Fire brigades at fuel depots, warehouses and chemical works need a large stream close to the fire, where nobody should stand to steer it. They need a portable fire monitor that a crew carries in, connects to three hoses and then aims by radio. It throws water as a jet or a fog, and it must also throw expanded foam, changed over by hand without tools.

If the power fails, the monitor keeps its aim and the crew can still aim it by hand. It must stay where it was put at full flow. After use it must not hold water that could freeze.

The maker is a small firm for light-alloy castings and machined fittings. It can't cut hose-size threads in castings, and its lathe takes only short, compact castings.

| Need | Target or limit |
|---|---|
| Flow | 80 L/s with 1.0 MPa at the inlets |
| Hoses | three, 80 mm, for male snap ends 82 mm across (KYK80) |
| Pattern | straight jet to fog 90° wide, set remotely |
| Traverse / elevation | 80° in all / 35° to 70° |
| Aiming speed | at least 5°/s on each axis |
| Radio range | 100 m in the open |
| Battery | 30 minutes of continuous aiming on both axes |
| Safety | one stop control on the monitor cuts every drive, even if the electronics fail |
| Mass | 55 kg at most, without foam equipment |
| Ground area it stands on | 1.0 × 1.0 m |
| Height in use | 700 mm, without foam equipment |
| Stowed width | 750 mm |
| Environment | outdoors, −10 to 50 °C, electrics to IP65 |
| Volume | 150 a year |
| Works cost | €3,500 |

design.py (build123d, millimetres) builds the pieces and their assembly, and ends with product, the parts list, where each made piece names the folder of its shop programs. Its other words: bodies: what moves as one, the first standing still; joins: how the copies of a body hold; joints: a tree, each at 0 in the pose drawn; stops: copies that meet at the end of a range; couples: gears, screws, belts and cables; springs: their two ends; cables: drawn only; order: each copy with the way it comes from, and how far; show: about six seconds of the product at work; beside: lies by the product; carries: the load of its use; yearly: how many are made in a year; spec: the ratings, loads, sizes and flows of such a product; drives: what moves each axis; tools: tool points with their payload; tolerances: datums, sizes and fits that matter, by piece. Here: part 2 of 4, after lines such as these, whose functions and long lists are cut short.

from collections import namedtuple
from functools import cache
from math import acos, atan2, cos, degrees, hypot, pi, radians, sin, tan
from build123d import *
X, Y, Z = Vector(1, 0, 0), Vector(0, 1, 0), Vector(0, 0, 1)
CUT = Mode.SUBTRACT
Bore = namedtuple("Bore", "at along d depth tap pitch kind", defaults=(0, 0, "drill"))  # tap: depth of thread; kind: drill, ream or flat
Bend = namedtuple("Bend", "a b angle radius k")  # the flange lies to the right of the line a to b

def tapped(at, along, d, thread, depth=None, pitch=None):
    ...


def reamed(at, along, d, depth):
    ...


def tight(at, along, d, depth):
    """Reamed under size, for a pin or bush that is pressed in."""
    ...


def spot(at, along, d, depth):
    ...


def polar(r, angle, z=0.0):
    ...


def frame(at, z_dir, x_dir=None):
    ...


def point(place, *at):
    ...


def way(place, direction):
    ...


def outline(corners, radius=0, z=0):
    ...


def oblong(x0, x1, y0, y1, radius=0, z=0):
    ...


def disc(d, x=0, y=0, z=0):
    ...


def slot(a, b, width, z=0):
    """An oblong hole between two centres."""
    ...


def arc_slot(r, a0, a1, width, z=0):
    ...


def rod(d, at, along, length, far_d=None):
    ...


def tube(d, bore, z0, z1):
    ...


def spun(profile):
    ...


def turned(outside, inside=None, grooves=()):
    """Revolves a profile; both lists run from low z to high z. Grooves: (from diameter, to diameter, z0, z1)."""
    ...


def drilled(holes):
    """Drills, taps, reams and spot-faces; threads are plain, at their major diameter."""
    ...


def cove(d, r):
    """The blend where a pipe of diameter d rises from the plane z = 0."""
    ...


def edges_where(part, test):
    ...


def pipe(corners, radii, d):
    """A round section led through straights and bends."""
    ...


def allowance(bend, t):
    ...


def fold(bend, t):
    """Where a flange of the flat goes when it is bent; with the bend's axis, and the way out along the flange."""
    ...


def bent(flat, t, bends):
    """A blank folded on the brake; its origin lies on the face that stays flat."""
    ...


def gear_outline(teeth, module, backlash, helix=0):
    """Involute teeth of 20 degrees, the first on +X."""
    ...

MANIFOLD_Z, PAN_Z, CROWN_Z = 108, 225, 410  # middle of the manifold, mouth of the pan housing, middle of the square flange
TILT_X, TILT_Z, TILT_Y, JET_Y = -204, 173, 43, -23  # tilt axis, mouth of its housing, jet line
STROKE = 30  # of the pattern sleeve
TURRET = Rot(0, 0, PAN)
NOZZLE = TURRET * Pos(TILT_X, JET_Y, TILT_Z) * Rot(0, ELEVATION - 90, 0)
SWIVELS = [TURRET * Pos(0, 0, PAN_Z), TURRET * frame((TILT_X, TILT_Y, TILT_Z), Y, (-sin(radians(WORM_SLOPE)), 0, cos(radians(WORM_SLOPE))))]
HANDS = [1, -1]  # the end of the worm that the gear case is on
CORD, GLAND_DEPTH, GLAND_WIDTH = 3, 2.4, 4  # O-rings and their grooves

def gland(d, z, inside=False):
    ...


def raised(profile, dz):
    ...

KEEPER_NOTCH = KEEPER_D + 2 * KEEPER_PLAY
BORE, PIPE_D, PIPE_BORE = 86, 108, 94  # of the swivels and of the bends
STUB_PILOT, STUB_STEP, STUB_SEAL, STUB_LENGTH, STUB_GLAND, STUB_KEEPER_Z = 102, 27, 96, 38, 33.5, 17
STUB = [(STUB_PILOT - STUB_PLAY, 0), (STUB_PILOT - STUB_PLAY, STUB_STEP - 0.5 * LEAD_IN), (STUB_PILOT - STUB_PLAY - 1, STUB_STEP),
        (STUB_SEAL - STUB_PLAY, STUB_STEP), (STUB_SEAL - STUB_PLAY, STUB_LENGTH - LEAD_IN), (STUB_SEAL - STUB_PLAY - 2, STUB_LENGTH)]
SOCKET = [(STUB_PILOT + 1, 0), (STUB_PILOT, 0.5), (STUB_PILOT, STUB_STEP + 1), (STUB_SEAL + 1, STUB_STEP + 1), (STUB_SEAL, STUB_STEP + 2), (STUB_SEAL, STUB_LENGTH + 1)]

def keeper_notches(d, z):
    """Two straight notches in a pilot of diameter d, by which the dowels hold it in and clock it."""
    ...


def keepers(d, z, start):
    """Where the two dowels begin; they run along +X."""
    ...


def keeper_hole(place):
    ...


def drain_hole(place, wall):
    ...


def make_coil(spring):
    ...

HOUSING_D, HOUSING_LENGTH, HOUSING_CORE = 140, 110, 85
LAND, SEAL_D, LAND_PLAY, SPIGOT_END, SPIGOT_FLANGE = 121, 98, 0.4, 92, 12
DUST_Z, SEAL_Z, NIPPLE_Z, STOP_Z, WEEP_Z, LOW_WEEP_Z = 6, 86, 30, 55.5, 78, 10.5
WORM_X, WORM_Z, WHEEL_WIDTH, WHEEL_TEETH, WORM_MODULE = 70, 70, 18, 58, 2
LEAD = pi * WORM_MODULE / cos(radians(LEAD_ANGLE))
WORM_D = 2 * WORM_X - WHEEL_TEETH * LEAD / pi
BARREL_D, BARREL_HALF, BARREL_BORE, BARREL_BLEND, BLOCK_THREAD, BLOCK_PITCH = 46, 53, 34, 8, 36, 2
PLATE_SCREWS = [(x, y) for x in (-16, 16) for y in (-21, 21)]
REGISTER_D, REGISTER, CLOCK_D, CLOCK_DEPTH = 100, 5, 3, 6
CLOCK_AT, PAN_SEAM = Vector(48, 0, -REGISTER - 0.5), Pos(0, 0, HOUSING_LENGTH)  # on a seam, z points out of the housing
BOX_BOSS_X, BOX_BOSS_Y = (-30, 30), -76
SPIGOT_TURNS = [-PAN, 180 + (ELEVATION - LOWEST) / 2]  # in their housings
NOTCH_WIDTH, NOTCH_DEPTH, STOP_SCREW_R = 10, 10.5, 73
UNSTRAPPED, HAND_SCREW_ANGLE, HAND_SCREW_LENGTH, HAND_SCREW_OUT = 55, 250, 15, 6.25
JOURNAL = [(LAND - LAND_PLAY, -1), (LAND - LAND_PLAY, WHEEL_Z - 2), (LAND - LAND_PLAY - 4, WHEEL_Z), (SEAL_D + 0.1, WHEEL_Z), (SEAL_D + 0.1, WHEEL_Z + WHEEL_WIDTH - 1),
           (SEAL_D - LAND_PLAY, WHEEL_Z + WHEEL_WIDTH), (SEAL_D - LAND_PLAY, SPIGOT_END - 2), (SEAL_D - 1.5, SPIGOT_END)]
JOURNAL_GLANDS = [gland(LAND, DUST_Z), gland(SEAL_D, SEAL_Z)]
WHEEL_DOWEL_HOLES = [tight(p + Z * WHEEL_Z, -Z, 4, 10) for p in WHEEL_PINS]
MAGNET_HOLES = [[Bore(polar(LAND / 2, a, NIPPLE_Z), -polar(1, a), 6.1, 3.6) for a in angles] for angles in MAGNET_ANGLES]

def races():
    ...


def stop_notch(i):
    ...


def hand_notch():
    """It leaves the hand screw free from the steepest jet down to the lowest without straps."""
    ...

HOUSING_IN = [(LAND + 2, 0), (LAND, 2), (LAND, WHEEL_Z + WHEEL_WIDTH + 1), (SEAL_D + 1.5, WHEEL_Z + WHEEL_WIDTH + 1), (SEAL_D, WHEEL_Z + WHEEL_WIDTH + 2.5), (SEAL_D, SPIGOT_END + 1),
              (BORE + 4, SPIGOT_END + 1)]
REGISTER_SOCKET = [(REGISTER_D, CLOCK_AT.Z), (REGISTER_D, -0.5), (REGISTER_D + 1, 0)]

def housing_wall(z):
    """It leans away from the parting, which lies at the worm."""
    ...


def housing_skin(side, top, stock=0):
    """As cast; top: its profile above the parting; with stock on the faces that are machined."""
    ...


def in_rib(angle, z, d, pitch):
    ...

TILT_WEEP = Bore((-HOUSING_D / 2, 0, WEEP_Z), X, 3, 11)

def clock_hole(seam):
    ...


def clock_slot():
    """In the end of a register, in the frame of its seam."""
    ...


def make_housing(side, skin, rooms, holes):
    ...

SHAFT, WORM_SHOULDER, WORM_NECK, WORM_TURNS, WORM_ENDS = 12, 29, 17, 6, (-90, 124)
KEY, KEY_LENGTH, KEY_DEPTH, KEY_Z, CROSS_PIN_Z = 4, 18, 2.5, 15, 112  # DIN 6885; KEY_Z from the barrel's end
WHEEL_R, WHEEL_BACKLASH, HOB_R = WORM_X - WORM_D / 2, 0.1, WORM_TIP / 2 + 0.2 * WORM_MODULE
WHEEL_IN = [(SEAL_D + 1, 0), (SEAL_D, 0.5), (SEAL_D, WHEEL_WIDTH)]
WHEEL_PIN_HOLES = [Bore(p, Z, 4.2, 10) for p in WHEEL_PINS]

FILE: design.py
def wheel_section(h):
    """The teeth at h from the wheel's middle plane: what the hob's section there leaves as it rolls past."""
    reach = (HOB_R ** 2 - h ** 2) ** 0.5
    root, tip, pitch = WORM_X - reach, WHEEL_R + WORM_MODULE, 360 / WHEEL_TEETH

    def hob(u, side):
        return LEAD / 4 + WHEEL_BACKLASH / 2 - (hypot(u, h) - WORM_D / 2) * tan(radians(20)) + side * LEAD * atan2(h, u) / (2 * pi)

    def flank(q, side):
        rolled = ((WORM_X - u, sign * max(q * q - (WORM_X - u) ** 2, 0) ** 0.5, hob(u, side)) for u in (reach - (q - root) * k / 100 for k in range(101)) for sign in (-1, 1))
        return [q, side * degrees(max(atan2(y, x) - (y - width) / WHEEL_R for x, y, width in rolled))]
    flanks = [[flank(root + (tip - root) * share, side) for share in (0, 0.15, 0.4, 0.7, 1)] for side in (-1, 1)]
    edges = []
    for k in range(WHEEL_TEETH):
        falls, rises, then = ([polar(q, a + (n + 0.5) * pitch, h + WHEEL_WIDTH / 2) for q, a in flanks[side]] for side, n in ((0, k), (1, k), (0, k + 1)))
        edges += [Edge.make_spline(falls[::-1], parameters=[0, 0.3, 0.6, 0.82, 1]), Edge.make_line(falls[0], rises[0]),
                  Edge.make_spline(rises, parameters=[0, 0.18, 0.4, 0.7, 1]), Edge.make_line(rises[-1], then[-1])]
    return Wire(edges)


def worm_wheel():
    with BuildPart() as wheel:
        add(Solid.make_loft([wheel_section(WHEEL_WIDTH * k / 6) for k in range(-3, 4)]))
        add(spun([(0, 0), *WHEEL_IN, (0, WHEEL_WIDTH)]), mode=CUT)
        drilled(WHEEL_PIN_HOLES)
    return wheel.part


BLOCK_FLANGE, BLOCK_D, END_PLAY = 4, 40, 0.06  # the flange seats on the barrel; the shim is picked to leave the end play
RADIAL_Z = WORM_SHOULDER - BARREL_HALF  # 6001 ball bearing, shim, 51101 thrust bearing, from the barrel's end
SHIM_Z, THRUST_Z, THRUST_SEAT, BLOCK_SEAL_Z = RADIAL_Z + 8, RADIAL_Z + 9, RADIAL_Z + 18 + END_PLAY, -1
BLOCK_OUT = [(BARREL_BORE - 1, RADIAL_Z + 1), (BARREL_BORE - 0.04, RADIAL_Z + 1.5), (BARREL_BORE - 0.04, -13), (BLOCK_THREAD, -12), (BLOCK_THREAD, 0), (BLOCK_D - 0.04, 0),
             (BLOCK_D - 0.04, BLOCK_FLANGE - 0.5), (BLOCK_D - 1, BLOCK_FLANGE)]
BLOCK_IN = [(29, RADIAL_Z + 1), (28, RADIAL_Z + 1.5), (28, THRUST_Z), (26.2, THRUST_Z), (26.2, THRUST_SEAT), (SHAFT + 0.3, THRUST_SEAT), (SHAFT + 0.3, BLOCK_FLANGE)]
BLOCK_GROOVES = [(BLOCK_THREAD, BLOCK_THREAD - 3, -3.15, 0), (SHAFT + 0.3, SHAFT + 3.3, BLOCK_SEAL_Z - 1.325, BLOCK_SEAL_Z + 1.325)]
ENCODER_SCREWS = [polar(13, a) for a in (90, 270)]
BLOCK_HOLES = [*(tapped(p + Z * BLOCK_FLANGE, -Z, 3, 5.5, 7) for p in ENCODER_SCREWS), *(Bore(polar(12.5, a, BLOCK_FLANGE), -Z, 4, 5) for a in (0, 180))]


def make_locking_block():
    with BuildPart() as block:
        turned(BLOCK_OUT, BLOCK_IN, BLOCK_GROOVES)
        drilled(BLOCK_HOLES)
    return block.part


# ---------------------------------------------------------------- gear case: motor gear, idler, worm's gear; packed with grease; plate, gearhead and case are bedded in liquid gasket
SPUR_TEETH, SPUR_MODULE, SPUR_WIDTH, SPUR_BACKLASH, SPUR_HUB = 24, 1.5, 12, 0.1, 26
SPUR_D = SPUR_TEETH * SPUR_MODULE
MOTOR_X = 2 * SPUR_D
MOTOR_SCREWS = [(MOTOR_X + x, y) for x in (-33.25, 33.25) for y in (-33.25, 33.25)]  # 80 mm frame: four holes on a 94 circle
CASE_X, CASE_HALF, GEAR_PLATE_T, CASE_HEIGHT, CASE_DEPTH, CASE_EAR = (-23.5, 115), 43, 8, 36, 30.5, 9
CASE_SCREWS = [(CASE_X[1] - 6, 0), (CASE_X[0] + 6, -CASE_HALF + 7), (CASE_X[0] + 6, CASE_HALF - 7)]
IDLER_PIN, MOTOR_PILOT = 10, 34
LIP_SEAL_D, LIP_SEAL_T = 22, 4  # the case's seat takes a radial shaft seal on the pan, and an end cap on the tilt
GEAR_PLATE_HOLES = [*(Bore((x, y, GEAR_PLATE_T), -Z, 5.5, GEAR_PLATE_T + 1) for x, y in PLATE_SCREWS), tight((SPUR_D, 0, GEAR_PLATE_T), -Z, IDLER_PIN, GEAR_PLATE_T + 2),
                    *(tapped((x, y, GEAR_PLATE_T), -Z, 5, GEAR_PLATE_T + 2, GEAR_PLATE_T + 4) for x, y in MOTOR_SCREWS + CASE_SCREWS)]
GEAR_PLATE_SEATS = [(0, BLOCK_D), (MOTOR_X, MOTOR_PILOT)]


def case_outline():
    return oblong(*CASE_X, -CASE_HALF, CASE_HALF, 5)


def make_gear_plate():
    with BuildPart() as plate:
        extrude(case_outline(), GEAR_PLATE_T)
        extrude([disc(d, x) for x, d in GEAR_PLATE_SEATS], GEAR_PLATE_T, mode=CUT)
        drilled(GEAR_PLATE_HOLES)
    return plate.part


CASE_HOLES = [*(Bore((x, y, 0), Z, 5.5, CASE_EAR + 1) for x, y in CASE_SCREWS), Bore((0, 0, CASE_DEPTH), Z, SHAFT + 0.5, CASE_HEIGHT - CASE_DEPTH + 1),
              spot((SPUR_D, 0, CASE_DEPTH), Z, IDLER_PIN + 0.05, 3.5)]


def case_seat():
    return spun([(0, CASE_HEIGHT - LIP_SEAL_T), (LIP_SEAL_D, CASE_HEIGHT - LIP_SEAL_T), (LIP_SEAL_D, CASE_HEIGHT - 0.5), (LIP_SEAL_D + 1, CASE_HEIGHT), (0, CASE_HEIGHT)])


def case_pocket():
    return oblong(CASE_X[0] + 2.5, MOTOR_X + 27, -28, 28, 6)


def case_notches():
    return [slot((x, y), (x + (12 if x > 0 else -12), y), 11, CASE_EAR) for x, y in CASE_SCREWS]


def make_gear_case():
    with BuildPart() as case:
        extrude(case_outline(), CASE_HEIGHT)
        chamfer(case.faces().sort_by(Axis.Z)[-1].edges(), 1.5)
        extrude(case_pocket(), CASE_DEPTH, mode=CUT)
        extrude(case_notches(), CASE_HEIGHT, dir=Z, mode=CUT)
        add(case_seat(), mode=CUT)
        drilled(CASE_HOLES)
    return case.part


SPUR_TIP, SPUR_LENGTH, KEYWAY_TO = SPUR_D + 2 * SPUR_MODULE, 22, 7.8
SPUR_OUT = [(SPUR_TIP, 0), (SPUR_TIP, SPUR_WIDTH), (SPUR_HUB, SPUR_WIDTH), (SPUR_HUB, SPUR_LENGTH - 0.5), (SPUR_HUB - 1, SPUR_LENGTH)]
SPUR_IN = [(SHAFT + 1, 0), (SHAFT + 0.02, 0.5), (SHAFT + 0.02, SPUR_LENGTH)]
SPUR_SCREW_HOLE = tapped((0, SPUR_HUB / 2, SPUR_LENGTH - 5), -Y, 4, 9, 11)


def make_spur_gear():
    with BuildPart() as gear:
        turned(SPUR_OUT, SPUR_IN)
        extrude(disc(SPUR_TIP + 2).cut(gear_outline(SPUR_TEETH, SPUR_MODULE, SPUR_BACKLASH)), SPUR_WIDTH, dir=Z, mode=CUT)
        extrude(oblong(0, KEYWAY_TO, -KEY / 2, KEY / 2), SPUR_LENGTH, mode=CUT)
        drilled([SPUR_SCREW_HOLE])
    return gear.part


IDLER_Z = (GEAR_PLATE_T + 0.2 - KEY_Z, GEAR_PLATE_T + CASE_DEPTH - 0.2 - KEY_Z)
IDLER_OUT = [(17, IDLER_Z[0]), (18, IDLER_Z[0] + 0.5), (18, 0), (SPUR_TIP, 0), (SPUR_TIP, SPUR_WIDTH), (18, SPUR_WIDTH), (18, IDLER_Z[1] - 0.5), (17, IDLER_Z[1])]
IDLER_IN = [(IDLER_PIN + 1, IDLER_Z[0]), (IDLER_PIN + 0.03, IDLER_Z[0] + 0.5), (IDLER_PIN + 0.03, IDLER_Z[1])]


def make_idler():
    with BuildPart() as idler:
        turned(IDLER_OUT, IDLER_IN)
        extrude(disc(SPUR_TIP + 2).cut(gear_outline(SPUR_TEETH, SPUR_MODULE, SPUR_BACKLASH)), SPUR_WIDTH, dir=Z, mode=CUT)
    return idler.part


# ---------------------------------------------------------------- lower elbow, return bend, outlet elbow; each is parted on its own XY plane
FLANGE, FLANGE_T, FLANGE_Y, FLANGE_BOLT, FLANGE_RING = 122, 15, 83, 48, 106
ELBOW_R, ELBOW_RISE, ELBOW_BOSS = 68, CROWN_Z - PAN_Z - HOUSING_LENGTH, 27
FLANGE_BOLTS = [(a * FLANGE_BOLT, b * FLANGE_BOLT) for a in (-1, 1) for b in (-1, 1)]
FLANGE_DOWELS = [tuple(Vector(53, -34).rotate(Axis.Z, 90 * k))[:2] for k in range(4)]  # they take the recoil's 1,100 N m
ELBOW = TURRET * frame((0, 0, PAN_Z + HOUSING_LENGTH), X, Y)  # x toward the flange, y up
FLANGE_FACE = TURRET * frame((0, FLANGE_Y, CROWN_Z), Y, X)
ELBOW_FLANGE, ELBOW_SEAM = ELBOW.inverse() * FLANGE_FACE, ELBOW.inverse() * SWIVELS[0] * PAN_SEAM
ELBOW_FLANGE_HOLES = [*(tapped(point(ELBOW_FLANGE, x, y, 0), -X, 8, FLANGE_T + 3, FLANGE_T + 5) for x, y in FLANGE_BOLTS),
                      *(tight(point(ELBOW_FLANGE, x, y, 0), -X, 8, 10) for x, y in FLANGE_DOWELS)]
ELBOW_BOSS_HOLE = tapped((BOX_BOSS_Y, ELBOW_BOSS, 0), X, 6, 13)


def drafted_flange(place, front, back):
    """The square flange from front to back along its axis; its back leans away from the parting."""
    block = place * Solid.extrude(oblong(-FLANGE / 2, FLANGE / 2, -FLANGE / 2, FLANGE / 2, 8, front), Z * (back - front))
    out = way(place, Z) * (1 if back > front else -1)
    side, foot = Z.cross(out), point(place, 0, 0, back)
    wedge = Face(Wire.make_polygon([foot + out * 0.8, foot - out * 1.2 + Z * 100, foot + out * 5 + Z * 100, foot + out * 5 - Z * 100, foot - out * 1.2 - Z * 100]))
    return block.cut(Solid.extrude(wedge.moved(Pos(-side * 100)), side * 200))


def elbow_path(start, end):
    return [(0, -start, 0), (0, ELBOW_RISE, 0), (FLANGE_Y + end, ELBOW_RISE, 0)], [ELBOW_R]


def elbow_skin(stock=0):
    with BuildPart() as skin:
        add(pipe(*elbow_path((REGISTER + stock) * bool(stock), -3), PIPE_D))
        add(rod(REGISTER_D - 0.2, (0, 0, 0), -Y, REGISTER))
        face = lambda lean, z: oblong(FLANGE_Y - FLANGE_T - 0.6 + lean, FLANGE_Y + (stock + 1.2 - lean) * bool(stock), ELBOW_RISE - FLANGE / 2 - 0.6 + lean, ELBOW_RISE + FLANGE / 2 + 0.6 - lean, z=z)
        for end in (-1, 1):
            add(Solid.make_loft([face(0, 0).outer_wire(), face(1.2, end * FLANGE / 2).outer_wire()], True) & ELBOW_FLANGE * Solid.extrude(oblong(-FLANGE / 2, FLANGE / 2, -FLANGE / 2 - 0.7, FLANGE / 2 + 0.7, 8, 9), -Z * 30))
        add(rod(17, (BOX_BOSS_Y - stock, ELBOW_BOSS, 0), X, 30 + stock))
        fillet(edges_where(skin, lambda p: abs(hypot(p.Y - ELBOW_RISE, p.Z) - PIPE_D / 2) < 0.1 and 1e-3 < abs(p.X - ELBOW_R) < 2), 4)
        fillet(edges_where(skin, lambda p: abs(hypot(p.Y - ELBOW_BOSS, p.Z) - 8.5) < 0.1 and p.X > BOX_BOSS_Y + 1), 3)
    return skin.part.solid()


def make_lower_elbow():
    with BuildPart() as elbow:
        add(elbow_skin())
        add(pipe(*elbow_path(REGISTER + 1, 1), PIPE_BORE), mode=CUT)
        add(ELBOW_FLANGE * tube(FLANGE_RING + GLAND_WIDTH, FLANGE_RING - GLAND_WIDTH, -GLAND_DEPTH, 1), mode=CUT)
        extrude(ELBOW_SEAM * clock_slot(), REGISTER, dir=-Y, mode=CUT)
        drilled([*ELBOW_FLANGE_HOLES, ELBOW_BOSS_HOLE])
    return elbow.part


BEND_Y, BEND_RADII, BEND_SPAN = 213, (72, 59), hypot(TILT_X, CROWN_Z - TILT_Z)
BEND = TURRET * frame((0, FLANGE_Y, CROWN_Z), Vector(TILT_X, 0, TILT_Z - CROWN_Z).cross(Y), (TILT_X, 0, TILT_Z - CROWN_Z))  # x toward the tilt axis, y outward
# the tilt housing is cast in one with the second bend and is finished before welding. The seam lies on the straight run, 15 past the worm's barrel and open all round; it bears 35 MPa
SEAM_R, SEAM_BORE = 105, 88  # from the tilt axis
BEND_FLANGE, BEND_SEAM = BEND.inverse() * FLANGE_FACE, frame((BEND_SPAN - SEAM_R, BEND_Y - FLANGE_Y, 0), -X, Y)
BOLT_SEAT, BOLT_SEAT_D, BOLT_SEAT_R = FLANGE_T - 1.5, 70, 91
GAUGE_Y, GAUGE_LEAN = 156, 24
BEND_FLANGE_HOLES = [*(Bore(point(BEND_FLANGE, x, y, 0), Y, 9, FLANGE_T + 1) for x, y in FLANGE_BOLTS), *(reamed(point(BEND_FLANGE, x, y, 0), Y, 8.03, 10) for x, y in FLANGE_DOWELS)]


def gauge_seat():
    """On the crown of the first bend, z out of the pipe."""
    turned_by = degrees(atan2(GAUGE_Y - BEND_Y + BEND_RADII[0], BEND_RADII[0]))
    middle = Vector(BEND_RADII[0], BEND_Y - FLANGE_Y - BEND_RADII[0]) + polar(BEND_RADII[0], 180 - turned_by)
    up = way(BEND.inverse() * TURRET, (sin(radians(GAUGE_LEAN)), 0, cos(radians(GAUGE_LEAN))))
    out = polar(abs(up.X), 180 - turned_by) + Z * up.Z
    return frame(middle + out * (PIPE_D / 2 - 0.8), out)


GAUGE = gauge_seat()
GAUGE_HOLES = [spot(point(GAUGE, 0, 0, 1.5), -way(GAUGE, Z), 15, 1.5), tapped(GAUGE.position, -way(GAUGE, Z), 10, 13, 15, 1)]
GAUGE_STEM, GAUGE_WASHER = 10, 1


def bend_path(start, end):
    return [(0, -start, 0), (0, BEND_Y - FLANGE_Y, 0), point(BEND_SEAM, 0, 0, -end)], BEND_RADII[:1]


def bend_room(start, end):
    """The waterway, with a pad for the gauge's thread."""
    return pipe(*bend_path(start, end), PIPE_BORE).cut(GAUGE * rod(36, (0, 0, -2), -Z, GAUGE_STEM - 2, 20))


def bend_skin(stock=0):
    with BuildPart() as skin:
        add(pipe(*bend_path(-3, (REGISTER + stock) * bool(stock)), PIPE_D))
        add(rod(REGISTER_D - 0.2, BEND_SEAM.position, X, REGISTER))
        add(drafted_flange(BEND_FLANGE, -stock, FLANGE_T + 0.9))
        add(BEND_FLANGE * Pos(0, 0, FLANGE_T + 0.7) * cove(PIPE_D, 5))
    return skin.part.solid()


def bolt_seats():
    return [point(BEND_FLANGE, Vector(x, y).normalized() * BOLT_SEAT_R + Z * BOLT_SEAT) for x, y in FLANGE_BOLTS]


def make_return_bend():
    with BuildPart() as bend:
        add(bend_skin())
        add(bend_room(1, REGISTER + 1), mode=CUT)
        add([rod(BOLT_SEAT_D, p, Y, 8) for p in bolt_seats()], mode=CUT)
        extrude(BEND_SEAM * clock_slot(), REGISTER, dir=X, mode=CUT)
        drilled([*BEND_FLANGE_HOLES, *GAUGE_HOLES])
    return bend.part


TILT_SEAM, RUN_Z = SWIVELS[1].inverse() * BEND * BEND_SEAM, BEND_Y - TILT_Y  # in the tilt housing's frame
RUN, BEND_START = way(TILT_SEAM, Z), RUN_Z - BEND_RADII[1]
SHOULDER = [housing_wall(101), (HOUSING_D - 6, 104.5), (PIPE_D + 12, 107), (PIPE_D + 3, 108.5), (PIPE_D, BEND_START)]  # it blends the housing into the bend
CENTRE_BOSS_D, CENTRE_BOSS_R, CENTRE_BOSS_TOP = 24, 8, 217
DRAIN_R, DRAIN_Z, DRAIN_LEAN, DRAIN_BOSS = 59, 125, 3, 22  # under the bend, where the water gathers between the crown and the nozzle; its boss runs down to the shoulder
DOWN = way(SWIVELS[1].inverse(), -Z)
TILT_DRAIN = frame(DOWN * DRAIN_R + Z * DRAIN_Z, DOWN + Z * tan(radians(DRAIN_LEAN)), DOWN * tan(radians(DRAIN_LEAN)) - Z)
TILT_DRAIN_HOLE = drain_hole(TILT_DRAIN, DRAIN_R - PIPE_BORE / 2 + 2)


def tilt_pipe(d, end):
    return pipe([(0, 0, BEND_START), (0, 0, RUN_Z), point(TILT_SEAM, 0, 0, end)], BEND_RADII[1:], d)


def tilt_housing_skin(stock=0):
    with BuildPart() as skin:
        add([housing_skin(HANDS[1], SHOULDER, stock), tilt_pipe(PIPE_D, stock)])
        add(rod(CENTRE_BOSS_D, RUN * CENTRE_BOSS_R + Z * CENTRE_BOSS_TOP, -Z, 28, CENTRE_BOSS_D + 1.2))
        fillet(edges_where(skin, lambda p: BEND_START < p.Z < CENTRE_BOSS_TOP - 0.1 and (p - RUN * CENTRE_BOSS_R).cross(Z).length < CENTRE_BOSS_D / 2 + 1), 3)
        loft([TILT_DRAIN * slot((0, 0), (24, 0), DRAIN_BOSS + 2 * deep, -deep) for deep in (0, 12)])
    return skin.part.solid()


def tilt_housing_room(end):
    """The waterway from the journal's end, as the core leaves it; it narrows at the seam, for the dowel."""
    return [spun([(0, SPIGOT_END), (BORE + 4, SPIGOT_END), (BORE + 4, SPIGOT_END + 1), (PIPE_BORE, BEND_START), (0, BEND_START)]), tilt_pipe(PIPE_BORE, -26),
            TILT_SEAM * spun([(0, -26), (PIPE_BORE, -26), (SEAM_BORE, -14), (SEAM_BORE, end), (0, end)])]


def make_tilt_housing():
    rooms = [spun([(0, 0), *HOUSING_IN, (0, SPIGOT_END + 1)]), *tilt_housing_room(1), TILT_SEAM * spun([(0, CLOCK_AT.Z), *REGISTER_SOCKET, (0, 0)])]
    return make_housing(HANDS[1], tilt_housing_skin(), rooms, [TILT_WEEP, TILT_DRAIN_HOLE, clock_hole(TILT_SEAM), in_rib(HAND_SCREW_ANGLE, STOP_Z, 8, 1.25)])


OUTLET_D, OUTLET_R, COLLAR_Z = 106, TILT_Y - SPIGOT_FLANGE - JET_Y, 93
OUTLET = NOZZLE * frame((0, 0, 0), X, Y)  # x along the tilt axis, y along the jet
OUTLET_SWIVEL, OUTLET_STUB = OUTLET.inverse() * SWIVELS[1] * Rot(0, 0, SPIGOT_TURNS[1]), OUTLET.inverse() * NOZZLE * Pos(0, 0, COLLAR_Z)
SHROUD_D, SHROUD_BACK = HOUSING_D - 2, -32  # it covers the housing's mouth, and runs out into the bend
SHROUD = [(SHROUD_D - 50, SHROUD_BACK), (SHROUD_D, 2 - SPIGOT_FLANGE), (SHROUD_D, -1.5), (SHROUD_D - 1, -1)]


def carried(place, holes):
    return [h._replace(at=point(place, h.at), along=way(place, h.along)) for h in holes]


OUTLET_DOWEL_HOLES, OUTLET_MAGNET_HOLES = (carried(OUTLET_SWIVEL, holes) for holes in (WHEEL_DOWEL_HOLES, MAGNET_HOLES[1]))


def outlet_path(past_swivel, past_stub):
    return [(OUTLET_R + past_swivel, 0, 0), (0, 0, 0), (0, COLLAR_Z + past_stub, 0)], [OUTLET_R]


def make_outlet_elbow():
    with BuildPart() as journal:
        turned([*SHROUD, *JOURNAL], grooves=JOURNAL_GLANDS)
        add(races(), mode=CUT)
        extrude([stop_notch(1), hand_notch()], NOTCH_DEPTH + 1, dir=Z, mode=CUT)
    with BuildPart() as stub:
        turned(STUB)
        extrude(keeper_notches(STUB_PILOT, STUB_KEEPER_Z), KEEPER_NOTCH, dir=Z, mode=CUT)
    with BuildPart() as elbow:
        add([pipe(*outlet_path(0, 0), OUTLET_D), OUTLET_SWIVEL * journal.part, OUTLET_STUB * stub.part])
        add(pipe(*outlet_path(SPIGOT_FLANGE + SPIGOT_END + 1, STUB_LENGTH + 1), BORE), mode=CUT)
        drilled(OUTLET_DOWEL_HOLES + OUTLET_MAGNET_HOLES)
    return elbow.part


# ---------------------------------------------------------------- hand shaft of the tilt, which has no clutch and turns with the motor; z along the worm, from its middle
HAND_SHAFT_D, HAND_SHAFT_Z, HANDWHEEL_Z, HANDWHEEL_HUB = 14, 100, 438, 30
COUPLING_D, COUPLING_LENGTH = 20, 52
COUPLING_OUT = [(COUPLING_D - 1, 0), (COUPLING_D, 0.5), (COUPLING_D, COUPLING_LENGTH - 0.5), (COUPLING_D - 1, COUPLING_LENGTH)]
COUPLING_STEP = WORM_ENDS[1] + 2 - HAND_SHAFT_Z
COUPLING_IN = [(SHAFT + 1, 0), (SHAFT + 0.03, 0.5), (SHAFT + 0.03, COUPLING_STEP), (HAND_SHAFT_D + 0.03, COUPLING_STEP), (HAND_SHAFT_D + 0.03, COUPLING_LENGTH - 0.5), (HAND_SHAFT_D + 1, COUPLING_LENGTH)]
COUPLING_PINS = (CROSS_PIN_Z - HAND_SHAFT_Z, COUPLING_LENGTH - 12)
COUPLING_HOLES = [tight((COUPLING_D / 2, 0, z), -X, 4, COUPLING_D + 2) for z in COUPLING_PINS]
HAND_SHAFT_START = HAND_SHAFT_Z + COUPLING_STEP
HAND_SHAFT_LENGTH = HANDWHEEL_Z + HANDWHEEL_HUB - 0.5 - HAND_SHAFT_START
HAND_SHAFT_HOLES = [*(tight((HAND_SHAFT_D / 2, 0, z), -X, 4, HAND_SHAFT_D + 2) for z in (COUPLING_PINS[1] - COUPLING_STEP, HANDWHEEL_Z + 8 - HAND_SHAFT_START)),
                    tapped((0, 0, HAND_SHAFT_LENGTH), -Z, 6, 12)]


def make_coupling():
    with BuildPart() as coupling:
        turned(COUPLING_OUT, COUPLING_IN)
        drilled(COUPLING_HOLES)
    return coupling.part


def make_hand_shaft():
    with BuildPart() as shaft:
        extrude(disc(HAND_SHAFT_D), HAND_SHAFT_LENGTH)
        drilled(HAND_SHAFT_HOLES)
    return shaft.part


# the support hangs on the lower front flange bolt; its z runs along the hand shaft, x toward the bolt, y away from the flange
SUPPORT_BOLT = SWIVELS[1].inverse() * FLANGE_FACE * Pos(-FLANGE_BOLT, FLANGE_BOLT, BOLT_SEAT)
SUPPORT = SWIVELS[1] * frame((WORM_X, SUPPORT_BOLT.position.Y, WORM_Z), -Y, X)
SUPPORT_REACH, SUPPORT_FOOT, SUPPORT_WIDTH, SUPPORT_T, SUPPORT_BUSH = SUPPORT_BOLT.position.X - WORM_X, SUPPORT_BOLT.position.Z - WORM_Z, 15, 5, 18
SUPPORT_HOLE, SUPPORT_SHIFT = tight((0, 0, SUPPORT_WIDTH / 2), -Z, SUPPORT_BUSH, SUPPORT_WIDTH + 2), 1  # the slot lets the bush find the shaft


def support_flat():
    f, t = SUPPORT_FOOT, SUPPORT_T
    corners = [(-14, f), (SUPPORT_REACH + 8, f), (SUPPORT_REACH + 8, f + t), (SUPPORT_REACH - 12, f + t), (14, 14), (-14, 14)]
    face = outline(corners)
    for corner, radius in zip(corners, (2, 2, 2, 6, 10, 10)):
        face = face.fillet_2d(radius, [face.vertices().sort_by_distance((*corner, 0))[0]])
    return face


def support_slot():
    return Plane.XZ.offset(-SUPPORT_FOOT) * slot((SUPPORT_REACH - SUPPORT_SHIFT, 0), (SUPPORT_REACH + SUPPORT_SHIFT, 0), 9)


def make_shaft_support():
    with BuildPart() as support:
        extrude(support_flat(), SUPPORT_WIDTH / 2, both=True)
        extrude(support_slot(), SUPPORT_T + 1, dir=Y, mode=CUT)
        drilled([SUPPORT_HOLE])
    return support.part


# ---------------------------------------------------------------- nozzle; z along the jet from the tilt axis
COLLAR_D, COLLAR_END, BARREL, BARREL_END, BARREL_IN = 122, 137, 103.6, 366, 88
VANE_D, VANE_Z, SPIDER_Z, SPIDER_T, THROAT_THREAD, THROAT_PITCH, THROAT_THREAD_Z = 92, 262, 317, 12, 95, 1.5, 350
THROAT_Z = SPIDER_Z + SPIDER_T
# the sleeve runs on two PTFE rings, 81 apart at every stroke, and on one lightly squeezed O-ring; a screw in a slot of the barrel keeps it on, and from turning
SLEEVE_BORE, GUIDE_Z, GUIDE_WIDTH, GUIDE_T, GUIDE_FLOOR, SLEEVE_RING_Z, SLEEVE_RING_FLOOR = 104.1, (273, 354), 8, 1.5, 101, 338, 99
KEY_SCREW_Z, KEY_SLOT_WIDTH, KEY_SLOT_FLOOR = 289, 8.3, 49.3
BODY_OUT = [(COLLAR_D - 2, COLLAR_Z), (COLLAR_D, COLLAR_Z + 1), (COLLAR_D, COLLAR_END - 2), (COLLAR_D - 4, COLLAR_END), (BARREL, COLLAR_END), (BARREL, BARREL_END - 1), (BARREL - 1, BARREL_END)]
BODY_IN = [*raised(SOCKET, COLLAR_Z), (BARREL_IN, COLLAR_Z + STUB_LENGTH + 1), (BARREL_IN, VANE_Z), (VANE_D, VANE_Z), (VANE_D, THROAT_THREAD_Z - 2), (THROAT_THREAD, THROAT_THREAD_Z - 2),
           (THROAT_THREAD, BARREL_END)]
SOCKET_GLAND, BODY_RELIEF = gland(STUB_SEAL, COLLAR_Z + STUB_GLAND, True), (THROAT_THREAD, THROAT_THREAD + 0.6, THROAT_THREAD_Z - 2, THROAT_THREAD_Z + 1.15)
BARREL_GROOVES = [*((BARREL, GUIDE_FLOOR, z - 0.1, z + GUIDE_WIDTH + 0.1) for z in GUIDE_Z), (BARREL, SLEEVE_RING_FLOOR, SLEEVE_RING_Z - GLAND_WIDTH / 2, SLEEVE_RING_Z + GLAND_WIDTH / 2)]
COLLAR_LOCKS, COLLAR_LOCK_Z = (25, 215), COLLAR_Z + 5.5  # two set screws take up the pilot's play
NOZZLE_KEEPERS = keepers(STUB_PILOT, COLLAR_Z + STUB_KEEPER_Z, -26)  # from below; each takes 3.6 kN on a line 20 long, and beds in 0.3 wide
ACTUATOR_ANGLE, ACTUATOR_R, BRACKET_SPREAD, BRACKET_T = -58, 88, 22, 5
REAR_BRACKET, REAR_SCREWS, REAR_LUG_T = (96, 124), (103, 117), 14
FRONT_BRACKET, FRONT_SCREWS = (263, 297), (271, 289)
ACTUATOR_SIDE = Rot(0, 0, ACTUATOR_ANGLE)


def bracket_screws(heights, r):
    """Each screw's place in the actuator's frame, z outward."""
    return [frame(polar(r, a, z), polar(1, a)) for a in (-BRACKET_SPREAD, BRACKET_SPREAD) for z in heights]


def bracket_threads(heights):
    return [tapped((ACTUATOR_SIDE * p).position, -way(ACTUATOR_SIDE * p, Z), 4, 6.1, 7.2) for p in bracket_screws(heights, COLLAR_D / 2)]


BODY_HOLES = [*(tapped(polar(COLLAR_D / 2, a, COLLAR_LOCK_Z), -polar(1, a), 6, 12, 14) for a in COLLAR_LOCKS), *bracket_threads(REAR_SCREWS)]
BODY_KEEPER_HOLES, KEEPER_FLAT = [keeper_hole(p) for p in NOZZLE_KEEPERS], 8


def keeper_flats():
    """A notch under the collar, open to the side, gives each dowel's drill a square face to start on."""
    return [Plane.YZ.offset(h.at.X) * slot((h.at.Y, h.at.Z), (side * COLLAR_D / 2, h.at.Z), KEEPER_FLAT) for side, h in zip((-1, 1), BODY_KEEPER_HOLES)]


def key_slot():
    """It lets the screw pass each end of the stroke by 1."""
    return ACTUATOR_SIDE * (Plane.YZ.offset(KEY_SLOT_FLOOR) * slot((0, KEY_SCREW_Z - 1), (0, KEY_SCREW_Z + STROKE + 1), KEY_SLOT_WIDTH))


def make_nozzle_body():
    with BuildPart() as body:
        turned(BODY_OUT, BODY_IN, [SOCKET_GLAND, BODY_RELIEF, *BARREL_GROOVES])
        extrude(key_slot(), 4, dir=way(ACTUATOR_SIDE, X), mode=CUT)
        extrude(keeper_flats(), COLLAR_D / 2, dir=-X, mode=CUT)
        drilled(BODY_HOLES + BODY_KEEPER_HOLES)
    return body.part


def spoked(d, rim, hub, spokes, width):
    bars = [oblong(0, d / 2, -width / 2, width / 2).rotate(Axis.Z, 360 * k / spokes) for k in range(spokes)]
    windows = disc(d - 2 * rim).cut(disc(hub), *bars).faces()
    return disc(d).cut(*(w.fillet_2d(min(2, width), w.vertices()) for w in windows)).face()


def straightener_section():
    return spoked(VANE_D - 0.4, 2, 28, 6, 1.6).cut(disc(24)).face()


def make_straightener():
    with BuildPart() as vanes:
        extrude(straightener_section(), SPIDER_Z - VANE_Z, dir=Z)
    return vanes.part


STEM_THREAD, STEM_D, BAFFLE_Z, BAFFLE_FACE, BAFFLE_D = 10, 14, 372, 388, 72


SPIDER_HOLE = Bore((0, 0, SPIDER_T), -Z, STEM_THREAD + 0.2, SPIDER_T + 1)


def spider_flat():
    return spoked(VANE_D - 0.3, 6, 24, 3, 7)


def make_spider():
    with BuildPart() as spider:
        extrude(spider_flat(), SPIDER_T, dir=Z)
        drilled([SPIDER_HOLE])
    return spider.part


STEM_ENDS = (SPIDER_Z - 11, BAFFLE_FACE + 16)
STEM_OUT = [(STEM_THREAD - 2, STEM_ENDS[0]), (STEM_THREAD, STEM_ENDS[0] + 1), (STEM_THREAD, THROAT_Z), (STEM_D, THROAT_Z), (STEM_D, BAFFLE_Z), (STEM_THREAD, BAFFLE_Z),
            (STEM_THREAD, STEM_ENDS[1] - 1), (STEM_THREAD - 2, STEM_ENDS[1])]


def make_stem():
    with BuildPart() as stem:
        turned(STEM_OUT)
    return stem.part

# the gap between baffle and throat is 8.2 on a mean 77: 1,990 mm2, which passes 83 L/s at 1.0 MPa after the losses of the bends
THROAT_SHOULDER = BARREL_END + 0.8  # clear of the barrel, so that the throat clamps spider and straightener
THROAT_OUT = [(VANE_D - 1.2, THROAT_Z), (VANE_D - 0.2, THROAT_Z + 0.5), (VANE_D - 0.2, THROAT_THREAD_Z), (THROAT_THREAD, THROAT_THREAD_Z + 1.6), (THROAT_THREAD, THROAT_SHOULDER),
              (BARREL - 0.1, THROAT_SHOULDER), (BARREL - 0.1, 385.5), (BARREL - 1.1, 386)]
THROAT_IN = [(82, THROAT_Z), (82, THROAT_Z + 4), (64, 364), (64, 371), (100, 386)]
THROAT_RELIEF = (THROAT_THREAD, THROAT_THREAD - 2.4, THROAT_SHOULDER - 3.15, THROAT_SHOULDER)
THROAT_HOLES = [Bore(polar(BARREL / 2, a, THROAT_SHOULDER + 7), -polar(1, a), 6, 6) for a in (0, 180)]  # for a hook spanner
BAFFLE_OUT = [(18, BAFFLE_Z), (BAFFLE_D, BAFFLE_FACE - 3), (BAFFLE_D, BAFFLE_FACE - 0.5), (BAFFLE_D - 1, BAFFLE_FACE)]
BAFFLE_IN = [(STEM_THREAD + 0.1, BAFFLE_Z), (STEM_THREAD + 0.1, BAFFLE_FACE)]


def make_throat():
    with BuildPart() as throat:
        turned(THROAT_OUT, THROAT_IN, [THROAT_RELIEF])
        drilled(THROAT_HOLES)
    return throat.part


def make_baffle():
    with BuildPart() as baffle:
        turned(BAFFLE_OUT, BAFFLE_IN)
    return baffle.part


SLEEVE_Z, LEDGE_Z, BUMPER_Z, RIM_Z, SLEEVE_END, FACE_Z = 240, 314, 321, 368, 384, 393
HEAD_THREAD, HEAD_PITCH, BUMPER_SEAT, LEDGE_D = 124, 1.5, 125, 132
SLEEVE_OUT = [(COLLAR_D - 2, SLEEVE_Z), (COLLAR_D, SLEEVE_Z + 1), (COLLAR_D, LEDGE_Z), (LEDGE_D - 2, LEDGE_Z), (LEDGE_D, LEDGE_Z + 1), (LEDGE_D, BUMPER_Z), (BUMPER_SEAT, BUMPER_Z),
              (BUMPER_SEAT, RIM_Z - 3), (HEAD_THREAD, RIM_Z - 2), (HEAD_THREAD, SLEEVE_END - 1), (HEAD_THREAD - 2, SLEEVE_END)]
SLEEVE_IN = [(SLEEVE_BORE + 2, SLEEVE_Z), (SLEEVE_BORE, SLEEVE_Z + 2), (SLEEVE_BORE, SLEEVE_END)]
SLEEVE_RELIEF = (HEAD_THREAD, HEAD_THREAD - 2.4, RIM_Z - 2, RIM_Z + 1.15)
SLEEVE_HOLES = [*bracket_threads(FRONT_SCREWS), tapped(polar(COLLAR_D / 2, ACTUATOR_ANGLE, KEY_SCREW_Z), -polar(1, ACTUATOR_ANGLE), 8, 12, 14)]


def make_sleeve():
    with BuildPart() as sleeve:
        turned(SLEEVE_OUT, SLEEVE_IN, [SLEEVE_RELIEF])
        drilled(SLEEVE_HOLES)
    return sleeve.part


# the head is metal and screwed on, as the foam tube hangs on its rim. Its teeth stand in the fog's sheet, which leaves the throat at 100 degrees and meets them from z = 395 to 401
HEAD_D, TEETH, TOOTH, TOOTH_R, TOOTH_WIDTH, TOOTH_EDGE, CROWN_BORE = 156, 34, 8, 64, 6, 1.5, 121
HEAD_CONE, HEAD_CONE_Z = 15, 384  # it opens the foam tube's claws


def head_cone(z):
    return HEAD_D - 2 * (z - HEAD_CONE_Z) * tan(radians(HEAD_CONE))


HEAD_OUT = [(HEAD_D - 1, RIM_Z), (HEAD_D, RIM_Z + 0.5), (HEAD_D, HEAD_CONE_Z), (head_cone(FACE_Z + TOOTH), FACE_Z + TOOTH)]
HEAD_IN = [(HEAD_THREAD, RIM_Z), (HEAD_THREAD, SLEEVE_END), (SLEEVE_BORE + 0.3, SLEEVE_END), (SLEEVE_BORE + 0.3, SLEEVE_END + 1), (CROWN_BORE - 2, FACE_Z), (CROWN_BORE, FACE_Z),
           (CROWN_BORE, FACE_Z + TOOTH)]
HEAD_RELIEF = (HEAD_THREAD, HEAD_THREAD + 0.6, SLEEVE_END - 3.15, SLEEVE_END)


def tooth_plan():
    return slot((TOOTH_R, 0), (HEAD_D / 2 - 3, 0), TOOTH_WIDTH, FACE_Z)


def make_fog_head():
    with BuildPart() as tooth:
        extrude(tooth_plan(), TOOTH, dir=Z)
        fillet(tooth.faces().sort_by(Axis.Z)[-1].edges(), TOOTH_EDGE)
        add(spun([(0, HEAD_CONE_Z), HEAD_OUT[2], (head_cone(FACE_Z + 2 * TOOTH), FACE_Z + 2 * TOOTH), (0, FACE_Z + 2 * TOOTH)]), mode=Mode.INTERSECT)
    with BuildPart() as head:
        turned([*HEAD_OUT[:3], (head_cone(FACE_Z), FACE_Z)], HEAD_IN[:5], [HEAD_RELIEF])
        with PolarLocations(0, TEETH):
            add(tooth.part)
    return head.part


BUMPER_NECK, RIB_D, FLUTE_D, FLUTES, FLUTE_WIDTH = 146, 151, 139, 14, 22
NECK_Z = RIM_Z - 7  # the foam tube's claws drop into the neck under the head's rim


def make_bumper():
    with BuildPart() as bumper:
        turned([(RIB_D - 10, BUMPER_Z), (RIB_D - 3, BUMPER_Z + 2), (RIB_D - 1, BUMPER_Z + 6), (RIB_D, NECK_Z), (BUMPER_NECK, RIM_Z - 4), (BUMPER_NECK - 0.3, RIM_Z)],
               [(BUMPER_SEAT - 1, BUMPER_Z), (BUMPER_SEAT - 1.8, RIM_Z)])  # stretched on
        window = lambda r, grow: Plane.YZ.offset(r) * oblong(-FLUTE_WIDTH / 2 - grow, FLUTE_WIDTH / 2 + grow, BUMPER_Z - 15, NECK_Z - 3 + grow, 5 + grow)
        flute = Solid.make_loft([window(FLUTE_D / 2 - 2, -2).outer_wire(), window(RIB_D / 2 + 0.5, 3).outer_wire()], True).cut(rod(FLUTE_D - 2, (0, 0, BUMPER_Z - 20), Z, 80, FLUTE_D + 1))
        add([flute.rotate(Axis.Z, 360 * k / FLUTES) for k in range(FLUTES)], mode=CUT)
    return bumper.part


BRACKET_BOSS, ROD_D, TAIL_THREAD, FRONT_EYE_Z, EYE_PIN = 30, 20, 16, 280, 6
ROD_END = FRONT_EYE_Z + 11


def bracket_flat(z):
    """Saddle with two flats for its screws, and an arm out to the actuator's axis."""
    r, flat, w, edge = COLLAR_D / 2, COLLAR_D / 2 + BRACKET_T, BRACKET_BOSS / 2, BRACKET_SPREAD + 7
    knee = Vector((flat - w * sin(radians(BRACKET_SPREAD))) / cos(radians(BRACKET_SPREAD)), w)
    side = [polar(r, edge), polar(flat / cos(radians(edge - BRACKET_SPREAD)), edge), knee, Vector(ACTUATOR_R, w)]
    lines = Wire.make_polygon(side, close=False).edges()
    face = Face(Wire([*lines, Edge.make_three_point_arc((ACTUATOR_R, w), (ACTUATOR_R + w, 0), (ACTUATOR_R, -w)), *(e.mirror(Plane.XZ) for e in lines),
                      Edge.make_three_point_arc(polar(r, -edge), (r, 0), polar(r, edge))]))
    return face.fillet_2d(5.5, [face.vertices().sort_by_distance((knee.X, s * w, 0))[0] for s in (-1, 1)]).moved(Pos(0, 0, z))


def bracket_holes(heights):
    return [Bore(p.position, -way(p, Z), 4.5, BRACKET_T + 1) for p in bracket_screws(heights, COLLAR_D / 2 + BRACKET_T)]


ROD_SOCKET = spot((ACTUATOR_R, 0, FRONT_BRACKET[0]), Z, ROD_D + 0.25, ROD_END + 1 - FRONT_BRACKET[0])
FRONT_BRACKET_HOLES = [*bracket_holes(FRONT_SCREWS), Bore((ACTUATOR_R + BRACKET_BOSS / 2, 0, FRONT_EYE_Z), -X, EYE_PIN + 0.2, 8),
                       tapped((ACTUATOR_R - ROD_D / 2 + 1, 0, FRONT_EYE_Z), -X, EYE_PIN, 13, 15)]
TAIL_Z = REAR_BRACKET[0] + REAR_LUG_T  # the actuator's tail bush is clamped in the lug; its lead screw runs on through it to the knob, which winds the sleeve either way
TAIL_HOLE = Bore((ACTUATOR_R, 0, TAIL_Z), -Z, TAIL_THREAD + 0.5, REAR_LUG_T + 1)
REAR_STEP = 73


def make_front_bracket():
    with BuildPart() as bracket:
        extrude(bracket_flat(FRONT_BRACKET[0]), FRONT_BRACKET[1] - FRONT_BRACKET[0], dir=Z)
        drilled([ROD_SOCKET, *FRONT_BRACKET_HOLES])
    return bracket.part


def make_rear_bracket():
    with BuildPart() as bracket:
        extrude(bracket_flat(REAR_BRACKET[0]), REAR_BRACKET[1] - REAR_BRACKET[0], dir=Z)
        extrude(oblong(REAR_STEP, 110, -25, 25, z=REAR_BRACKET[0] + REAR_LUG_T), 30, mode=CUT)
        drilled([TAIL_HOLE, *bracket_holes(REAR_SCREWS)])
    return bracket.part


# ---------------------------------------------------------------- foam tube; it stands on its collar
FOAM = Pos(-405, -350, 0) * Rot(0, 0, -8)
FOAM_D, FOAM_MOUTH_D, FOAM_T, FOAM_HEIGHTS = 133, 108, 1.5, (62, 345, 405, 518)
RING_D, RING_SOCKET, RING_SPIGOT_TOP, RING_BORE = 182, 51, 84, 120
RING_EAR_D, RING_EAR_TOP, RING_EAR_ROOT, RING_EAR_SPAN = 198, 26, 7, (-22, 6)  # the span is in degrees from a latch's pivot
RING_OUT = [(RING_EAR_D - 2, 0), (RING_EAR_D, 1), (RING_EAR_D, RING_EAR_TOP - 1), (RING_EAR_D - 2, RING_EAR_TOP), (RING_D, RING_EAR_TOP), (RING_D, 33), (RING_D - 2, 34), (RING_D - 8, 34), (RING_D - 8, 52), (RING_D - 20, FOAM_HEIGHTS[0]), (FOAM_D - 2 * FOAM_T - 0.3, FOAM_HEIGHTS[0]),
            (FOAM_D - 2 * FOAM_T - 0.3, RING_SPIGOT_TOP - 1), (FOAM_D - 2 * FOAM_T - 2.3, RING_SPIGOT_TOP)]
RING_IN = [(HEAD_D + 4, 0), (HEAD_D + 1, 2), (HEAD_D + 1, RING_SOCKET), (HEAD_D - 13, RING_SOCKET), (HEAD_D - 13, RING_SOCKET + 6), (RING_BORE + 4, RING_SOCKET + 6),
           (RING_BORE - 4, RING_SOCKET + 10), (RING_BORE - 4, RING_SPIGOT_TOP)]
AIR_HOLES = [Bore(polar(73.6, 36 * k + 18, FOAM_HEIGHTS[0]), -Z, 14, FOAM_HEIGHTS[0] - RING_SOCKET + 1) for k in range(10)]
FOAM_SCREW_Z, FOAM_SCREW_ANGLES = 73, (45, 135, 225, 315)
FOAM_SCREW_HOLES = [tapped(polar(FOAM_D / 2 - FOAM_T, a, FOAM_SCREW_Z), -polar(1, a), 5, 9, 11) for a in FOAM_SCREW_ANGLES]
# With the sleeve at fog the water pulls the tube off with 2.15 kN, 720 N a claw. Each latch lies in a slot through an ear, whose floor takes that straight under the claw, at 60 MPa;
# the pivot screw sits in floor and ceiling, and takes only the spring
LATCH_ANGLES, LATCH_R, LATCH_T, LATCH_SWING = (-10, 110, 230), 87, 10, 18
SLOT_FLOOR, LATCH_PLAY, SLOT_CUTTER, SLOT_R, SLOT_SPAN = 6.5, 0.4, 63, 106.5, (-13, -4)  # play at each face; the slot is what a disc cutter leaves along an arc
LATCH_Z, SLOT_HEIGHT = SLOT_FLOOR + LATCH_PLAY, LATCH_T + 2 * LATCH_PLAY
LATCH_SHOULDER, LATCH_HEAD = 16, 4  # of the pivot screw, whose head is sunk in the mouth's face
LATCH_SPRING_AT, LATCH_SPRING_SEATS = (24, LATCH_Z + LATCH_T / 2), (81, 97)
LATCH_SPRING = dict(wire=0.6, outer=6, active_coils=7, free_length=21, fitted_length=LATCH_SPRING_SEATS[1] - LATCH_SPRING_SEATS[0], ends="closed")
LATCH_PIVOT_HOLES = [h for p in (polar(LATCH_R, a) for a in LATCH_ANGLES)
                     for h in (spot(p, Z, 9.5, LATCH_HEAD + 0.2), spot(p, Z, 5.1, LATCH_HEAD + LATCH_SHOULDER), tapped(p + Z * (LATCH_HEAD + LATCH_SHOULDER), Z, 4, 8.5, 10))]
LATCH_SPRING_HOLES = [Bore(point(Rot(0, 0, a), RING_D / 2, *LATCH_SPRING_AT), -polar(1, a), 6.5, RING_D / 2 - LATCH_SPRING_SEATS[0] - 0.15) for a in LATCH_ANGLES]


def ear_gaps():
    """What is milled from the rim between the ears."""
    r = RING_D / 2 + RING_EAR_ROOT
    end = degrees(RING_EAR_ROOT / r)
    return [arc_slot(r, a + RING_EAR_SPAN[1] + end, a + 360 / len(LATCH_ANGLES) + RING_EAR_SPAN[0] - end, 2 * RING_EAR_ROOT) for a in LATCH_ANGLES]


def latch_slots():
    return [arc_slot(SLOT_R, a + SLOT_SPAN[0], a + SLOT_SPAN[1], SLOT_CUTTER, SLOT_FLOOR) for a in LATCH_ANGLES]


def make_foam_collar():
    with BuildPart() as collar:
        turned(RING_OUT, RING_IN)
        extrude(ear_gaps(), RING_EAR_TOP, dir=Z, mode=CUT)
        extrude(latch_slots(), SLOT_HEIGHT, dir=Z, mode=CUT)
        drilled(AIR_HOLES + FOAM_SCREW_HOLES + LATCH_PIVOT_HOLES + LATCH_SPRING_HOLES)
    return collar.part


CLAW, RAMP, RAMP_ANGLE = [polar(BUMPER_NECK / 2 + 0.6, a) for a in (-10, -19.5)], 7.5, 30  # the claw's edge, which drops under the rim of the fog head, and its lead-in


def latch_ramp():
    """The claw's edge as a line in the latch's underside, run on at both ends."""
    along = (CLAW[1] - CLAW[0]).normalized() * 5
    return CLAW[0] - along - X * LATCH_R, CLAW[1] + along - X * LATCH_R


def latch_flat():
    """Claw, heel that rests on the slot's end, and tail; the pivot is the origin."""
    heel = [tuple(polar(SLOT_R, SLOT_SPAN[0]) + polar(SLOT_CUTTER / 2, a))[:2] for a in (199, 205)]
    y, seat = LATCH_SPRING_AT[0], LATCH_SPRING_SEATS[1]
    corners = [tuple(CLAW[1])[:2], (73.5, -27), *heel, (89, -33), (97, -8), (102, y - 6), (102, y + 6), (105, 46), (100, 46), (seat - 2, y + 3.5), (seat, y + 3.5), (seat, y - 3.5),
               (seat - 1.9, y - 3.5), (seat - 1.5, 11), (90, 8), (82, 6.5), (79.5, 1), (79.5, -10), tuple(CLAW[0])[:2]]
    return outline([(x - LATCH_R, y) for x, y in corners], 0.6)


LATCH_HOLE = Bore((0, 0, LATCH_T), -Z, 5.3, LATCH_T + 1)


def make_latch():
    with BuildPart() as latch:
        extrude(latch_flat(), LATCH_T, dir=Z)
        start, end = latch_ramp()
        into, reach = Z.cross(end - start).normalized(), RAMP * tan(radians(RAMP_ANGLE))
        extrude(Face(Wire.make_polygon([start + into * reach, start + Z * RAMP, start - into + Z * RAMP, start - into])), (end - start).length, dir=end - start, mode=CUT)
        drilled([LATCH_HOLE])
    return latch.part


def make_latch_spring():
    return make_coil(LATCH_SPRING)


FOAM_BODY_HOLES = [Bore(polar(FOAM_D / 2, a, FOAM_SCREW_Z), -polar(1, a), 5.5, FOAM_T + 1) for a in FOAM_SCREW_ANGLES]
CONE_OUT = [(FOAM_D, FOAM_HEIGHTS[1]), (FOAM_D, FOAM_HEIGHTS[1] + 4), (FOAM_MOUTH_D, FOAM_HEIGHTS[2] - 4), (FOAM_MOUTH_D, FOAM_HEIGHTS[2])]
CONE_IN = [(d - 2 * FOAM_T, z) for d, z in CONE_OUT]


def make_foam_body():
    with BuildPart() as body:
        add(tube(FOAM_D, FOAM_D - 2 * FOAM_T, *FOAM_HEIGHTS[:2]))
        drilled(FOAM_BODY_HOLES)
    return body.part


def make_foam_cone():
    with BuildPart() as cone:
        turned(CONE_OUT, CONE_IN)
    return cone.part


def make_foam_mouth():
    with BuildPart() as mouth:
        add(tube(FOAM_MOUTH_D, FOAM_MOUTH_D - 2 * FOAM_T, *FOAM_HEIGHTS[2:]))
    return mouth.part


# ---------------------------------------------------------------- control box, in the turret's frame; two folded sheets, welded tight along every seam and brushed
BOX_X, BOX_Y, BOX_FLOOR, BOX_TOP, BOX_SLOPE, SHEET, SHEET_K = (-84, 71), (-242, -105), 241, 412, 8.5, 1.5, 0.38
BOX_MIDDLE = Vector(sum(BOX_X) / 2, sum(BOX_Y) / 2, 0)
LID = Pos(BOX_MIDDLE + Z * BOX_TOP) * Rot(BOX_SLOPE, 0, 0) * Pos(0, 0, -SHEET)
BUTTONS, PANEL_HOLE = [(x, y) for y in (7.5, -38) for x in (-48, -16, 16, 48)], 16.2
ANTENNA_AT, ANTENNA_HOLE = (49.5, 49), 6.5
SOCKETS = [frame((BOX_X[1], y, z), X, Y) for y, z in ((-205, 280), (-174, 280), (-143, 280), (-125, 312))]  # tilt, nozzle, pan, charger
ROCKER, ROCKER_HOLE = frame((BOX_X[1], -136, 364), X, Z), (28, 22)
DISPLAY, DISPLAY_HOLE = frame((4, BOX_Y[0], 314), -Y, X), (76, 15)
TRAY_SCREWS = [frame((x, y, 252), Y * side) for y, side in zip(BOX_Y, (-1, 1)) for x in (-54, 42)]
BOX_STUDS = [(x, z) for x in (-58, 36) for z in (268, 388)]
CLINCH_HOLE, STUD_HOLE = 4.2, 5


KNEE = allowance(Bend(0, 0, 90, SHEET, SHEET_K), SHEET)
BOX_HALF, LID_HALF = (BOX_X[1] - BOX_X[0]) / 2, (BOX_Y[1] - BOX_Y[0]) / 2 / cos(radians(BOX_SLOPE))
SHELL = frame((BOX_MIDDLE.X, BOX_Y[0] + SHEET, 0), -Y, X)


def box_top(y):
    return BOX_TOP + (y - BOX_MIDDLE.Y) * tan(radians(BOX_SLOPE))


def unfolded(place, bend, at):
    """Where a point of a flange lies in the flat."""
    return tuple(point((place * fold(bend, SHEET)[0]).inverse(), Vector(at)))[:2]


SHELL_BENDS = [Bend(*[(s * (BOX_HALF - 2 * SHEET + KNEE / 2), z) for z in (BOX_FLOOR, box_top(BOX_Y[0] + SHEET))][::s], -90, SHEET, SHEET_K) for s in (1, -1)]


def shell_flat():
    """The display wall, with the two end walls."""
    rear, brim = SHELL_BENDS[0], box_top(BOX_Y[0] + SHEET)
    side = [unfolded(SHELL, rear, (BOX_X[1], BOX_Y[1], z)) for z in (BOX_FLOOR, box_top(BOX_Y[1]))] + [(rear.a[0] + KNEE / 2 + 0.3, brim)]
    window = lambda place, size, flatten: outline([flatten(point(place, a * size[0] / 2, b * size[1] / 2, 0)) for a, b in ((-1, -1), (1, -1), (1, 1), (-1, 1))])
    on_rear, on_front = lambda p: unfolded(SHELL, rear, p), lambda p: (p.X - BOX_MIDDLE.X, p.Z)
    return outline([*side, *((-x, y) for x, y in side[::-1])]).cut(*(disc(PANEL_HOLE, *on_rear(p.position)) for p in SOCKETS), window(ROCKER, ROCKER_HOLE, on_rear),
                                                                  window(DISPLAY, DISPLAY_HOLE, on_front), *(disc(3.4, *on_front(p.position)) for p in TRAY_SCREWS[:2])).face()


def make_box_shell():
    with BuildPart() as shell:
        add(bent(shell_flat(), SHEET, SHELL_BENDS))
    return shell.part


LID_WIDTH = 2 * (BOX_HALF - SHEET) - 0.1
LID_KNEE = LID_HALF - 2 * SHEET * tan(radians(45 + BOX_SLOPE / 2)) + KNEE * (90 + BOX_SLOPE) / 180
LID_BEND = Bend((LID_WIDTH / 2, LID_KNEE), (-LID_WIDTH / 2, LID_KNEE), -90 - BOX_SLOPE, SHEET, SHEET_K)


def lid_flat():
    """The button panel, with the wall that hangs on the bracket."""
    on_wall = lambda p: unfolded(LID, LID_BEND, p)
    return oblong(-LID_WIDTH / 2, LID_WIDTH / 2, SHEET + 0.1 - LID_HALF, on_wall((0, BOX_Y[1], BOX_FLOOR))[1], 2).cut(
        *(disc(PANEL_HOLE, *p) for p in BUTTONS), disc(ANTENNA_HOLE, *ANTENNA_AT), *(disc(STUD_HOLE, *on_wall((x, BOX_Y[1], z))) for x, z in BOX_STUDS),
        *(disc(3.4, *on_wall(p.position)) for p in TRAY_SCREWS[2:])).face()


def make_box_top():
    with BuildPart() as top:
        add(bent(lid_flat(), SHEET, [LID_BEND]))
    return top.part


# the tray shuts the box from below: its floor squeezes a foam gasket by a third against a welded frame, and its rims hang down
TRAY_RIM, TRAY_PLAY, TRAY_DROP, GASKET_T, GASKET_GAP, FRAME_WIDTH, GASKET_WIDTH = 20, 0.4, 130, 3, 2, 9.5, 6
TRAY = Pos(BOX_MIDDLE + Z * (BOX_FLOOR + TRAY_RIM - SHEET))
TRAY_HALF = [(b - a) / 2 - 3 * SHEET - TRAY_PLAY for a, b in (BOX_X, BOX_Y)]
TRAY_BENDS = [Bend(*(tuple(Vector(TRAY_HALF[k % 2] + KNEE / 2, s * TRAY_HALF[1 - k % 2]).rotate(Axis.Z, 90 * k))[:2] for s in (-1, 1)), -90, SHEET, SHEET_K) for k in range(4)]
BOARD_SIZE, BOARD_T, BOARD_X, POST = (120, 100), 1.6, -5, 50
VENT_X, VENT_D = 53, 12  # a membrane lets the box breathe when cold water falls on it
BOARD_HOLES = [(a * (BOARD_SIZE[0] / 2 - 5), b * (BOARD_SIZE[1] / 2 - 5)) for a in (-1, 1) for b in (-1, 1)]
BOARD = TRAY * Pos(BOARD_X, 0, SHEET + POST)
BATTERY = (90, 76, 44)
STRAP_WIDTH, STRAP_FOOT = 24, 16
STRAP_SCREWS = [s * (BATTERY[1] / 2 + 0.2 + SHEET + STRAP_FOOT - 6) for s in (-1, 1)]


def tray_flat():
    rim = KNEE + TRAY_RIM - 2 * SHEET
    cross = [Vector(TRAY_HALF[k % 2] + out, s * TRAY_HALF[1 - k % 2]).rotate(Axis.Z, 90 * k) for k in range(4) for out, s in ((0, -1), (rim, -1), (rim, 1))]
    return outline([tuple(p)[:2] for p in cross]).cut(*(disc(3.4, x + BOARD_X, y) for x, y in BOARD_HOLES), *(disc(3.4, BOARD_X, y) for y in STRAP_SCREWS), disc(VENT_D + 0.2, VENT_X),
                                                      *(disc(CLINCH_HOLE, *unfolded(TRAY, TRAY_BENDS[k], p.position)) for p, k in zip(TRAY_SCREWS, (3, 3, 1, 1)))).face()


def make_tray():
    with BuildPart() as tray:
        add(bent(tray_flat(), SHEET, TRAY_BENDS))
    return tray.part
